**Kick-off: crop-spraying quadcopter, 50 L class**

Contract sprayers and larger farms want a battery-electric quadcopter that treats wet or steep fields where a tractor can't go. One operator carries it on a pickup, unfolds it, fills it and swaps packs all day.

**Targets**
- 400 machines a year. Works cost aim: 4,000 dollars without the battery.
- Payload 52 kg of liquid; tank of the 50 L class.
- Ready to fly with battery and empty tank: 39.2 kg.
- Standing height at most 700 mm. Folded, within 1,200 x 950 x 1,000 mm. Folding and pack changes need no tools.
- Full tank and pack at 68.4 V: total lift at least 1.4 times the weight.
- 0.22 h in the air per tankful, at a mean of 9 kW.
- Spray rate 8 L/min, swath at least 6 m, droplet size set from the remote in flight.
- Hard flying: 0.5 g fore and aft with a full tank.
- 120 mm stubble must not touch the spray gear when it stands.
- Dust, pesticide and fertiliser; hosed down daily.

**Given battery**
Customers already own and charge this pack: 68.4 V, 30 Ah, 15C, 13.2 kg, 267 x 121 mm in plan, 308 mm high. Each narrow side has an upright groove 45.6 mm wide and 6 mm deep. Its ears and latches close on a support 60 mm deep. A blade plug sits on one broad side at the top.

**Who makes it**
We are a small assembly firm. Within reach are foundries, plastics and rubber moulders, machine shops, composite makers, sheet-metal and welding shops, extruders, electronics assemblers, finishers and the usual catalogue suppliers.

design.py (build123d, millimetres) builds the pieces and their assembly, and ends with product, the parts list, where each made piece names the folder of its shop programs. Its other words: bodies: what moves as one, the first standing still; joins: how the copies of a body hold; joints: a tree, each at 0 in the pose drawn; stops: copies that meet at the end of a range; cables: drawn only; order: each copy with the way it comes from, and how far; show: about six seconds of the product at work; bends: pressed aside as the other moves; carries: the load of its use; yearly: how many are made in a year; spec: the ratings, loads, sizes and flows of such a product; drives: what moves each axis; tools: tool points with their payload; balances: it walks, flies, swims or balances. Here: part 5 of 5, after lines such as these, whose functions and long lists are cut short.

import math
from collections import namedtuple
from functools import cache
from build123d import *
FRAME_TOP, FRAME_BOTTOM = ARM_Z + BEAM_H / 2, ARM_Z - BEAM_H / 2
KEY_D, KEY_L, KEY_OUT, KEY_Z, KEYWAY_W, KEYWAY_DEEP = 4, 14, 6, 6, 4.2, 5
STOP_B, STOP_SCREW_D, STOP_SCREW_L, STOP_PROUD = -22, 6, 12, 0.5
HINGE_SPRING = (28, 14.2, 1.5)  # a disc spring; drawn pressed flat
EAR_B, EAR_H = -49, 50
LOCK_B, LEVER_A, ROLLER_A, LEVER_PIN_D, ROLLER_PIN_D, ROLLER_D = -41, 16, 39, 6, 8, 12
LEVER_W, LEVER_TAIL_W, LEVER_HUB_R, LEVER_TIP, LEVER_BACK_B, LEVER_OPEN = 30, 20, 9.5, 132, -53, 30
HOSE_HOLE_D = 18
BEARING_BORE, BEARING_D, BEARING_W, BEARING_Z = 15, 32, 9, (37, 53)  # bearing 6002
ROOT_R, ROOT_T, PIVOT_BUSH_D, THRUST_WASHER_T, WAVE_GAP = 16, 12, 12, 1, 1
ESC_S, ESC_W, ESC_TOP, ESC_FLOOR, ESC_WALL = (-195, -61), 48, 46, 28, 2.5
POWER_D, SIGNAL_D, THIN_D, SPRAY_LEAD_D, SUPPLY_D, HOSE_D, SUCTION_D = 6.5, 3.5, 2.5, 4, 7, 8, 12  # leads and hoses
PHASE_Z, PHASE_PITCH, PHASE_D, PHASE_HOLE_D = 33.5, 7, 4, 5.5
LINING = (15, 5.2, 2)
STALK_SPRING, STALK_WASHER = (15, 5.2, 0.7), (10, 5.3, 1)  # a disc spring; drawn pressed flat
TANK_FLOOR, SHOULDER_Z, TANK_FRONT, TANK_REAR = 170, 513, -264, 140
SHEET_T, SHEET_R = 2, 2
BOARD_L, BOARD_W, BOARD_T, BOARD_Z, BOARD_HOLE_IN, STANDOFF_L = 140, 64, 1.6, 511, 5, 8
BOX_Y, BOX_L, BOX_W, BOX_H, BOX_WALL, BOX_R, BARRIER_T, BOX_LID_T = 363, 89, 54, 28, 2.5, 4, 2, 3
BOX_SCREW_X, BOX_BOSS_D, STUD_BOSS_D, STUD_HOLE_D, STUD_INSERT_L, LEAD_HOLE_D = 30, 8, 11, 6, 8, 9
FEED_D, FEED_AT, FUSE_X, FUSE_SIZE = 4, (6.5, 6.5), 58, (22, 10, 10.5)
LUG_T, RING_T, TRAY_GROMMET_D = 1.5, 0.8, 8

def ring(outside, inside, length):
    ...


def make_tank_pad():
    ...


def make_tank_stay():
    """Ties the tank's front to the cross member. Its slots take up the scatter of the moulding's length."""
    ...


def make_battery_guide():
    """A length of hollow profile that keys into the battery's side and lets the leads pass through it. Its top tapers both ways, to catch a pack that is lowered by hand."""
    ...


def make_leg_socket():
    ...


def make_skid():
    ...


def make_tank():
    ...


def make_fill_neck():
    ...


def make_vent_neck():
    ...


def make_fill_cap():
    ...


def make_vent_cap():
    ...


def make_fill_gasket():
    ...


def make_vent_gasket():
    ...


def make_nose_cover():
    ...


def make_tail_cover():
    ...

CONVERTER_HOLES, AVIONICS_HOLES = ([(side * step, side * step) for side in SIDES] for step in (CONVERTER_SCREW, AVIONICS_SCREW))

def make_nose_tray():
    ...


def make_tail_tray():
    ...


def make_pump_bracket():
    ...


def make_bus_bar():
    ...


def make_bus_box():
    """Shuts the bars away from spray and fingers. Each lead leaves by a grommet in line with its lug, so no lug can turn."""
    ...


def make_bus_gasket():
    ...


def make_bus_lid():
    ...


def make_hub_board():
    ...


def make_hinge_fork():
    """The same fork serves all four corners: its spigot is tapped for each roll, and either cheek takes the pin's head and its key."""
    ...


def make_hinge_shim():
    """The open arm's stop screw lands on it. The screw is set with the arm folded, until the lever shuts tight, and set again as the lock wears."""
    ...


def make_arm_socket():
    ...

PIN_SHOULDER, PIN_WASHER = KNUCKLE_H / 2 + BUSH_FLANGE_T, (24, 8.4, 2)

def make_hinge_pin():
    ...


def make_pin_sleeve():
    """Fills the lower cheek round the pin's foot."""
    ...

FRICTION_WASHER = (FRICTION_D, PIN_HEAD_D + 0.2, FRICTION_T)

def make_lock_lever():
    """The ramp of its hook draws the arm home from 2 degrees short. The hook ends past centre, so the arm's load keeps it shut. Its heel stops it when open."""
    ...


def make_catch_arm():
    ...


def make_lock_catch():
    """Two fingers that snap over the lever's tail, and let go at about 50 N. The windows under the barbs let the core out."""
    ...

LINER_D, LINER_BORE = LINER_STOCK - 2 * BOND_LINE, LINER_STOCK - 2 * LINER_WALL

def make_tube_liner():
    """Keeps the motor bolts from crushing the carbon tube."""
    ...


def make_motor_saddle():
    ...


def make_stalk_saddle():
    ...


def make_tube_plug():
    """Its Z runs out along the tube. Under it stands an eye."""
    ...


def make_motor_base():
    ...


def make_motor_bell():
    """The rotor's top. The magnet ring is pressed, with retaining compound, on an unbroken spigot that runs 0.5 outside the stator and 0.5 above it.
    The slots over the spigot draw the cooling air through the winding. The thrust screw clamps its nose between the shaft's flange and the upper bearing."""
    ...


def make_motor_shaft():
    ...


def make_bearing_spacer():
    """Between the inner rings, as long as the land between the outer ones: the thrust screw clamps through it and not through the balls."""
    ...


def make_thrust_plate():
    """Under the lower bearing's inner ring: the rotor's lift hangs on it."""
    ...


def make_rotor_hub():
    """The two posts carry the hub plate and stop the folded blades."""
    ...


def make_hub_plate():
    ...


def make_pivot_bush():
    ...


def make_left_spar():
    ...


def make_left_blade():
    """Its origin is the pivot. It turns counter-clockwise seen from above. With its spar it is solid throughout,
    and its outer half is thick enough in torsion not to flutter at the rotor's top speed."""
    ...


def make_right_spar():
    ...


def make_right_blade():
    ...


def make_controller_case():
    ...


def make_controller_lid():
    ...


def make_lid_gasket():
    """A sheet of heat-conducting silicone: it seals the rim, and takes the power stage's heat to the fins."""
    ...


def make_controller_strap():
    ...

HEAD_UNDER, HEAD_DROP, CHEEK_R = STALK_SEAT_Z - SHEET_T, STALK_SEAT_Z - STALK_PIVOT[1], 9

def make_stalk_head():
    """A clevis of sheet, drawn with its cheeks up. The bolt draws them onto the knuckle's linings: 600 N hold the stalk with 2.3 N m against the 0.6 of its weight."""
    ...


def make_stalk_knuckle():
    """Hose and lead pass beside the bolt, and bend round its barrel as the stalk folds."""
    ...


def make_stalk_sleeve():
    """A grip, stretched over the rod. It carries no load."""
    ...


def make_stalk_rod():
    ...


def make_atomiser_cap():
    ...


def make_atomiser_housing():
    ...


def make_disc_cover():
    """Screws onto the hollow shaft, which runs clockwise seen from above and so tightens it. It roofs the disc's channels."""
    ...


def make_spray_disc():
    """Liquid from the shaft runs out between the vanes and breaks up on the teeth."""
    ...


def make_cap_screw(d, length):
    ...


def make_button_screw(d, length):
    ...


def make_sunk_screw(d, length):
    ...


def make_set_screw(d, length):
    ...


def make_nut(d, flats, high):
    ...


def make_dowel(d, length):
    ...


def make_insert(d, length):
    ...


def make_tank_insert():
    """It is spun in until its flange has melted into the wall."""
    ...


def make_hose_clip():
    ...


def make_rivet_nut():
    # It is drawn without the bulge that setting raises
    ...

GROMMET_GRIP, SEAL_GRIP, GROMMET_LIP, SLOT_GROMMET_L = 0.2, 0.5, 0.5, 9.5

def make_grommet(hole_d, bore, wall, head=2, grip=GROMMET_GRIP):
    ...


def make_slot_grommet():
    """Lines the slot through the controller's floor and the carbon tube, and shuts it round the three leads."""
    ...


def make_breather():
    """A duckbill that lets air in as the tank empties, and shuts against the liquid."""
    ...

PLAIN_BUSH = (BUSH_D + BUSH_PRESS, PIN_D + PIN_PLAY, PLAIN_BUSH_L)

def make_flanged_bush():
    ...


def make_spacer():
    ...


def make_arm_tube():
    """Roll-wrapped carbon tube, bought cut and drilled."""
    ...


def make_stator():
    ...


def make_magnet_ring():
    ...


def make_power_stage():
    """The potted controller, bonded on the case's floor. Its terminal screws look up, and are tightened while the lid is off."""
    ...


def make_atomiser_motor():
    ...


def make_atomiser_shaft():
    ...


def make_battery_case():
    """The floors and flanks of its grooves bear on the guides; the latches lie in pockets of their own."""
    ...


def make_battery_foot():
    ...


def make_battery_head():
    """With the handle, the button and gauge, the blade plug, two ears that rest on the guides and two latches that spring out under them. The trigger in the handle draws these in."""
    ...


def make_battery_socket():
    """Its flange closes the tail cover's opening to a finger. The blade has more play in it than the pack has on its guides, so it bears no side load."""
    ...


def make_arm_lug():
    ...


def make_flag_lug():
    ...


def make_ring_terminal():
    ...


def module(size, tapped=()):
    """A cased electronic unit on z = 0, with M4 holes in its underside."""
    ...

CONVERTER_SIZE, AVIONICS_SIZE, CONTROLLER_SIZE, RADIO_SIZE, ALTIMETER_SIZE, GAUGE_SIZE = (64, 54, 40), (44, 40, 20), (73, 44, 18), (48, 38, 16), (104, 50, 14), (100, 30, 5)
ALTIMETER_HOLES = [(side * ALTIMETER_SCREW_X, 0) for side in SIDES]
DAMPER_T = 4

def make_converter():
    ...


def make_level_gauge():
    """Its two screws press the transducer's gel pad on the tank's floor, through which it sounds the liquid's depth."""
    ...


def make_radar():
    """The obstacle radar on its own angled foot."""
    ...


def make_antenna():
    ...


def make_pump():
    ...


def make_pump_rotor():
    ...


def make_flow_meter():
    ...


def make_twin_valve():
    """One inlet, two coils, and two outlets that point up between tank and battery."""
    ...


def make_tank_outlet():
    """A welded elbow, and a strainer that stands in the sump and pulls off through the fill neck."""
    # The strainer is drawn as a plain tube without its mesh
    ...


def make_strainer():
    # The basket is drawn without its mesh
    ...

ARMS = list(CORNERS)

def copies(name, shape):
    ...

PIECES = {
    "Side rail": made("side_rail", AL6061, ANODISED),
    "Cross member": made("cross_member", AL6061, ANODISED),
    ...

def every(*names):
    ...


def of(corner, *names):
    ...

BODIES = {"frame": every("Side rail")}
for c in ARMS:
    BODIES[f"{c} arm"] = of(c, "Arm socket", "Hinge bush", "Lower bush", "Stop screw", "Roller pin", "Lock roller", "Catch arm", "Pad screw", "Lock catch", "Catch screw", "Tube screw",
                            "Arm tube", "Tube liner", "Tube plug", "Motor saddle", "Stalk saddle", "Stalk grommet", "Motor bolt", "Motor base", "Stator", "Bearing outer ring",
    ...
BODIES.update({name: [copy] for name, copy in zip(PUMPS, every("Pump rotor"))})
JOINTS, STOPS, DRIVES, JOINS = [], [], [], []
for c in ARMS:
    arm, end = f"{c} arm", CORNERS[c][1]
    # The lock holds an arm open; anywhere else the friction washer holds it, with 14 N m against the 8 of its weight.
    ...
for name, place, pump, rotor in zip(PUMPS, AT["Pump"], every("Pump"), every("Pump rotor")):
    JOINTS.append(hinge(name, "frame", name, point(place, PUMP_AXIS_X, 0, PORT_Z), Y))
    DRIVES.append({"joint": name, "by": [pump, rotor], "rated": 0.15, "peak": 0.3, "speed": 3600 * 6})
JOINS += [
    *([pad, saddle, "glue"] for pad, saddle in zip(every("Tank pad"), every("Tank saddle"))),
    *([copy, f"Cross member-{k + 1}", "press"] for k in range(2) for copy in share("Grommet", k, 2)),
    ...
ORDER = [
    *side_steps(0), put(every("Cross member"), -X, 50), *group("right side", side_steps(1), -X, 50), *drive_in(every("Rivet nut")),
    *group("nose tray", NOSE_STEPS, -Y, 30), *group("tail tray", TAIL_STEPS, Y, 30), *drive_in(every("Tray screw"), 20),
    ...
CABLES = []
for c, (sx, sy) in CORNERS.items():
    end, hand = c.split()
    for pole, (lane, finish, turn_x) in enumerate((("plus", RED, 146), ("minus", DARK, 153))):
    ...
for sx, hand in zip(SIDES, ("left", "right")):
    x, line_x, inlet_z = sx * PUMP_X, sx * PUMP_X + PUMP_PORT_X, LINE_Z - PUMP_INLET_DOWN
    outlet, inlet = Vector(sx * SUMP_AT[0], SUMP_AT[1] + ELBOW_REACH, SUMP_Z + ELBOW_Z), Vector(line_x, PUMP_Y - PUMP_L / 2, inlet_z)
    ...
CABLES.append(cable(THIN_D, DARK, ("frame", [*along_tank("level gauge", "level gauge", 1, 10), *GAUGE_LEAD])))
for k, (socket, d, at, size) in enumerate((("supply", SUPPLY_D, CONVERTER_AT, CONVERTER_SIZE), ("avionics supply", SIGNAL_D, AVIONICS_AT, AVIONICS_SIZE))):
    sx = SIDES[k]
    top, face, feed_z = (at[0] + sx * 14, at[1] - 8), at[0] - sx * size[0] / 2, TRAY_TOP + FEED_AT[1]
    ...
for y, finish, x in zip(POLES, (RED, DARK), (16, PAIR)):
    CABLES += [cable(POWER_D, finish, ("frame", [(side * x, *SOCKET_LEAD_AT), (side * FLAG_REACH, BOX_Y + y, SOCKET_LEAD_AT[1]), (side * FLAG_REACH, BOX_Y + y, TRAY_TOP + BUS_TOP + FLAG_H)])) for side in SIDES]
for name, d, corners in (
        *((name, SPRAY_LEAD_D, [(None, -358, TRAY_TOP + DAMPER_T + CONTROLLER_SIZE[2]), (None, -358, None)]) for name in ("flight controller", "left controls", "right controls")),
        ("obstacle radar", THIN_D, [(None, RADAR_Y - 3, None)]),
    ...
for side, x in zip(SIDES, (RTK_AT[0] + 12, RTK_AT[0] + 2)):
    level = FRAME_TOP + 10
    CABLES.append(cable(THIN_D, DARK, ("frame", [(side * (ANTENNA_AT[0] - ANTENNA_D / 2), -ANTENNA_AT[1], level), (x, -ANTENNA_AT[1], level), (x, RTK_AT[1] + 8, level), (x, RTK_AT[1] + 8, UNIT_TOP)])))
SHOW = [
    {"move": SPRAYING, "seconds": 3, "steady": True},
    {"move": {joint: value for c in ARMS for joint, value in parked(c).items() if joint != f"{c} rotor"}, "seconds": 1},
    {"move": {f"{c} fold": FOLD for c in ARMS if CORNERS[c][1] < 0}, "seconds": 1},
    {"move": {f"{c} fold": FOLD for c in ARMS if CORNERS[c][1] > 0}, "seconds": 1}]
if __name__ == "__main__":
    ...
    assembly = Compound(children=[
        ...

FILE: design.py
        *copies("Saddle screw", make_cap_screw(4, 6)),  # Saddle screw
        *copies("Tank pad", make_tank_pad()),  # Tank pad
        *copies("Battery guide", make_battery_guide()),  # Battery guide
        *copies("Guide screw", make_button_screw(5, 10)),  # Guide screw
        *copies("Leg socket", make_leg_socket()),  # Leg socket
        *copies("Leg screw", make_cap_screw(6, 16)),  # Leg screw
        *copies("Skid", make_skid()),  # Skid
        *copies("Skid bolt", make_cap_screw(5, 40)),  # Skid bolt
        *copies("Skid nut", make_nut(5, 8, 6.2)),  # Skid nut
        *copies("Hinge fork", make_hinge_fork()),  # Hinge fork
        *copies("Fork screw", make_button_screw(5, 14)),  # Fork screw
        *copies("Arm socket", make_arm_socket()),  # Arm socket
        *copies("Hinge bush", make_flanged_bush()),  # Hinge bush
        *copies("Lower bush", ring(*PLAIN_BUSH)),  # Lower bush
        *copies("Hinge shim", make_hinge_shim()),  # Hinge shim
        *copies("Stop screw", make_set_screw(STOP_SCREW_D, STOP_SCREW_L)),  # Stop screw
        *copies("Friction washer", ring(*FRICTION_WASHER)),  # Friction washer
        *copies("Hinge pin", make_hinge_pin()),  # Hinge pin
        *copies("Pin key", make_dowel(KEY_D, KEY_L)),  # Pin key
        *copies("Pin sleeve", make_pin_sleeve()),  # Pin sleeve
        *copies("Hinge spring", ring(*HINGE_SPRING)),  # Hinge spring
        *copies("Pin washer", ring(*PIN_WASHER)),  # Pin washer
        *copies("Pin nut", make_nut(8, 13, 9.2)),  # Pin nut
        *copies("Lock lever", make_lock_lever()),  # Lock lever
        *copies("Lever pin", make_dowel(LEVER_PIN_D, 60)),  # Lever pin
        *copies("Roller pin", make_dowel(ROLLER_PIN_D, EAR_H)),  # Roller pin
        *copies("Lock roller", ring(ROLLER_D, ROLLER_PIN_D + 0.04, LEVER_W)),  # Lock roller
        *copies("Catch arm", make_catch_arm()),  # Catch arm
        *copies("Pad screw", make_button_screw(3, 6)),  # Pad screw
        *copies("Lock catch", make_lock_catch()),  # Lock catch
        *copies("Catch screw", make_button_screw(3, 5)),  # Catch screw
        *copies("Tube screw", make_button_screw(5, 22)),  # Tube screw
        *copies("Arm tube", make_arm_tube()),  # Arm tube
        *copies("Tube liner", make_tube_liner()),  # Tube liner
        *copies("Tube plug", make_tube_plug()),  # Tube plug
        *copies("Motor saddle", make_motor_saddle()),  # Motor saddle
        *copies("Stalk saddle", make_stalk_saddle()),  # Stalk saddle
        *copies("Stalk grommet", make_grommet(HOSE_HOLE_D, HOSE_HOLE_D - 3, -HEAD_UNDER - LINER_BORE / 2)),  # Stalk grommet
        *copies("Motor bolt", make_cap_screw(5, 70)),  # Motor bolt
        *copies("Motor base", make_motor_base()),  # Motor base
        *copies("Stator", make_stator()),  # Stator
        *copies("Bearing outer ring", ring(BEARING_D, 21, BEARING_W)),  # Bearing outer ring
        *copies("Bearing inner ring", ring(20.4, BEARING_BORE, BEARING_W)),  # Bearing inner ring
        *copies("Bearing spacer", make_bearing_spacer()),  # Bearing spacer
        *copies("Motor shaft", make_motor_shaft()),  # Motor shaft
        *copies("Motor bell", make_motor_bell()),  # Motor bell
        *copies("Magnet ring", make_magnet_ring()),  # Magnet ring
        *copies("Thrust plate", make_thrust_plate()),  # Thrust plate
        *copies("Thrust screw", make_button_screw(6, 12)),  # Thrust screw
        *copies("Rotor hub", make_rotor_hub()),  # Rotor hub
        *copies("Hub screw", make_cap_screw(5, 18)),  # Hub screw
        *copies("Pivot bush", make_pivot_bush()),  # Pivot bush
        *copies("Blade washer", ring(26, PIVOT_BUSH_D + 0.2, THRUST_WASHER_T)),  # Blade washer
        *copies("Wave washer", ring(22, 13, WAVE_GAP)),  # Wave washer
        *copies("Left blade", make_left_blade()),  # Left blade

        *copies("Right blade", make_right_blade()),  # Right blade
        *copies("Left spar", make_left_spar()),  # Left spar
        *copies("Right spar", make_right_spar()),  # Right spar
        *copies("Hub plate", make_hub_plate()),  # Hub plate
        *copies("Pivot screw", make_sunk_screw(8, 30)),  # Pivot screw
        *copies("Controller case", make_controller_case()),  # Controller case
        *copies("Controller strap", make_controller_strap()),  # Controller strap
        *copies("Strap screw", make_cap_screw(4, 16)),  # Strap screw
        *copies("Phase grommet", make_grommet(PHASE_HOLE_D, PHASE_D + 0.2, ESC_WALL, 0.6)),  # Phase grommet
        *copies("Slot grommet", make_slot_grommet()),  # Slot grommet
        *copies("Power stage", make_power_stage()),  # Power stage
        *copies("Lid gasket", make_lid_gasket()),  # Lid gasket
        *copies("Controller lid", make_controller_lid()),  # Controller lid
        *copies("Lid screw", make_button_screw(3, 10)),  # Lid screw
        *copies("Stalk head", make_stalk_head()),  # Stalk head
        *copies("Head screw", make_button_screw(4, 10)),  # Head screw
        *copies("Stalk knuckle", make_stalk_knuckle()),  # Stalk knuckle
        *copies("Stalk lining", ring(*LINING)),  # Stalk lining
        *copies("Stalk bolt", make_cap_screw(5, 45)),  # Stalk bolt
        *copies("Stalk spring", ring(*STALK_SPRING)),  # Stalk spring
        *copies("Stalk washer", ring(*STALK_WASHER)),  # Stalk washer
        *copies("Stalk nut", make_nut(5, 8, 6.2)),  # Stalk nut
        *copies("Stalk sleeve", make_stalk_sleeve()),  # Stalk sleeve
        *copies("Stalk rod", make_stalk_rod()),  # Stalk rod
        *copies("Atomiser cap", make_atomiser_cap()),  # Atomiser cap
        *copies("Atomiser housing", make_atomiser_housing()),  # Atomiser housing
        *copies("Atomiser motor", make_atomiser_motor()),  # Atomiser motor
        *copies("Atomiser shaft", make_atomiser_shaft()),  # Atomiser shaft
        *copies("Atomiser screw", make_button_screw(3, 6)),  # Atomiser screw
        *copies("Disc cover", make_disc_cover()),  # Disc cover
        *copies("Spray disc", make_spray_disc()),  # Spray disc
        *copies("Disc screw", make_button_screw(3, 10)),  # Disc screw
        *copies("Tank", make_tank()),  # Tank
        *copies("Tank insert", make_tank_insert()),  # Tank insert
        *copies("Tank screw", make_sunk_screw(5, 20)),  # Tank screw
        *copies("Rivet nut", make_rivet_nut()),  # Rivet nut
        *copies("Tank stay", make_tank_stay()),  # Tank stay
        *copies("Stay bolt", make_button_screw(6, 16)),  # Stay bolt
        *copies("Stay screw", make_button_screw(5, 14)),  # Stay screw
        *copies("Hose clip", make_hose_clip()),  # Hose clip
        *copies("Tank outlet", make_tank_outlet()),  # Tank outlet
        *copies("Fill neck", make_fill_neck()),  # Fill neck
        *copies("Vent neck", make_vent_neck()),  # Vent neck
        *copies("Strainer", make_strainer()),  # Strainer
        *copies("Fill gasket", make_fill_gasket()),  # Fill gasket
        *copies("Fill cap", make_fill_cap()),  # Fill cap
        *copies("Breather", make_breather()),  # Breather
        *copies("Vent gasket", make_vent_gasket()),  # Vent gasket
        *copies("Vent cap", make_vent_cap()),  # Vent cap
        *copies("Level gauge", make_level_gauge()),  # Level gauge
        *copies("Gauge screw", make_button_screw(5, 12)),  # Gauge screw
        *copies("Pump bracket", make_pump_bracket()),  # Pump bracket
        *copies("Bracket screw", make_button_screw(5, 10)),  # Bracket screw
        *copies("Pump", make_pump()),  # Pump
        *copies("Pump rotor", make_pump_rotor()),  # Pump rotor
        *copies("Flow meter", make_flow_meter()),  # Flow meter
        *copies("Twin valve", make_twin_valve()),  # Twin valve
        *copies("Pump screw", make_button_screw(4, 8)),  # Pump screw
        *copies("Nose tray", make_nose_tray()),  # Nose tray
        *copies("Tray grommet", make_grommet(TRAY_GROMMET_D, 4, SHEET_T)),  # Tray grommet
        *copies("Tail tray", make_tail_tray()),  # Tail tray
        *copies("Standoff", ring(4.2, 3, STANDOFF_L)),  # Standoff
        *copies("Hub board", make_hub_board()),  # Hub board
        *copies("Board screw", make_button_screw(3, 6)),  # Board screw
        *copies("Damping pad", module((*CONTROLLER_SIZE[:2], DAMPER_T))),  # Damping pad
        *copies("Flight controller", module(CONTROLLER_SIZE)),  # Flight controller
        *copies("Radio receiver", module(RADIO_SIZE)),  # Radio receiver
        *copies("Positioning unit", module(RADIO_SIZE)),  # Positioning unit
        *copies("Antenna", make_antenna()),  # Antenna
        *copies("Obstacle radar", make_radar()),  # Obstacle radar
        *copies("Terrain radar", module(ALTIMETER_SIZE, ALTIMETER_HOLES)),  # Terrain radar
        *copies("Converter", make_converter()),  # Converter
        *copies("Avionics converter", module(AVIONICS_SIZE, AVIONICS_HOLES)),  # Avionics converter
        *copies("Unit screw", make_button_screw(4, 8)),  # Unit screw
        *copies("Spray fuse", module(FUSE_SIZE)),  # Spray fuse
        *copies("Avionics fuse", module(FUSE_SIZE)),  # Avionics fuse
        *copies("Bus box", make_bus_box()),  # Bus box
        *copies("Stud insert", make_insert(5, STUD_INSERT_L)),  # Stud insert
        *copies("Lead grommet", make_grommet(LEAD_HOLE_D, POWER_D, BOX_WALL, 0.8, SEAL_GRIP)),  # Lead grommet
        *copies("Feed grommet", make_grommet(PHASE_HOLE_D, FEED_D + 0.2, BOX_WALL, 0.6)),  # Feed grommet
        *copies("Bus bar", make_bus_bar()),  # Bus bar
        *copies("Arm lug", make_arm_lug()),  # Arm lug
        *copies("Flag lug", make_flag_lug()),  # Flag lug
        *copies("Lug screw", make_cap_screw(5, 14)),  # Lug screw
        *copies("Flag screw", make_cap_screw(5, 14)),  # Flag screw
        *copies("Ring terminal", make_ring_terminal()),  # Ring terminal
        *copies("Lug nut", make_nut(5, 8, 6.2)),  # Lug nut
        *copies("Bus gasket", make_bus_gasket()),  # Bus gasket
        *copies("Bus lid", make_bus_lid()),  # Bus lid
        *copies("Lid grommet", make_grommet(LEAD_HOLE_D, POWER_D, BOX_LID_T, 0.8, SEAL_GRIP)),  # Lid grommet
        *copies("Box screw", make_cap_screw(4, 45)),  # Box screw
        *copies("Box nut", make_nut(4, 7, 5)),  # Box nut
        *copies("Battery socket", make_battery_socket()),  # Battery socket
        *copies("Socket bolt", make_cap_screw(5, 12)),  # Socket bolt
        *copies("Nose cover", make_nose_cover()),  # Nose cover
        *copies("Tail cover", make_tail_cover()),  # Tail cover
        *copies("Cover insert", make_insert(4, 6)),  # Cover insert
        *copies("Cover spacer", make_spacer()),  # Cover spacer
        *copies("Cover screw", make_button_screw(4, 10)),  # Cover screw
        *copies("Battery case", make_battery_case()),  # Battery case
        *copies("Battery foot", make_battery_foot()),  # Battery foot
        *copies("Battery head", make_battery_head()),  # Battery head
    ])

product = {
    "name": "Agricultural spraying quadcopter",
    "yearly": 400,
    "balances": True,
    "pieces": PIECES,
    "bodies": BODIES,
    "joins": JOINS,
    "joints": JOINTS,
    "stops": STOPS,
    "bends": [of(c, "Lock catch", "Lock lever") for c in ARMS],
    "drives": DRIVES,
    "tools": [{"on": "Tank-1", "at": [0, (TANK_FRONT + TANK_REAR) / 2, FRAME_BOTTOM], "payload_kg": 52}],
    "carries": [{"on": every("Tank pad"), "newtons": 520}],
    "cables": CABLES,
    "order": ORDER,
    "show": SHOW,
    "spec": {"grams": 39200, "size": [None, None, 700], "volts": 68.4, "watts": 9000, "run_hours": 0.22},  # the watts are the mean over one tankful
}
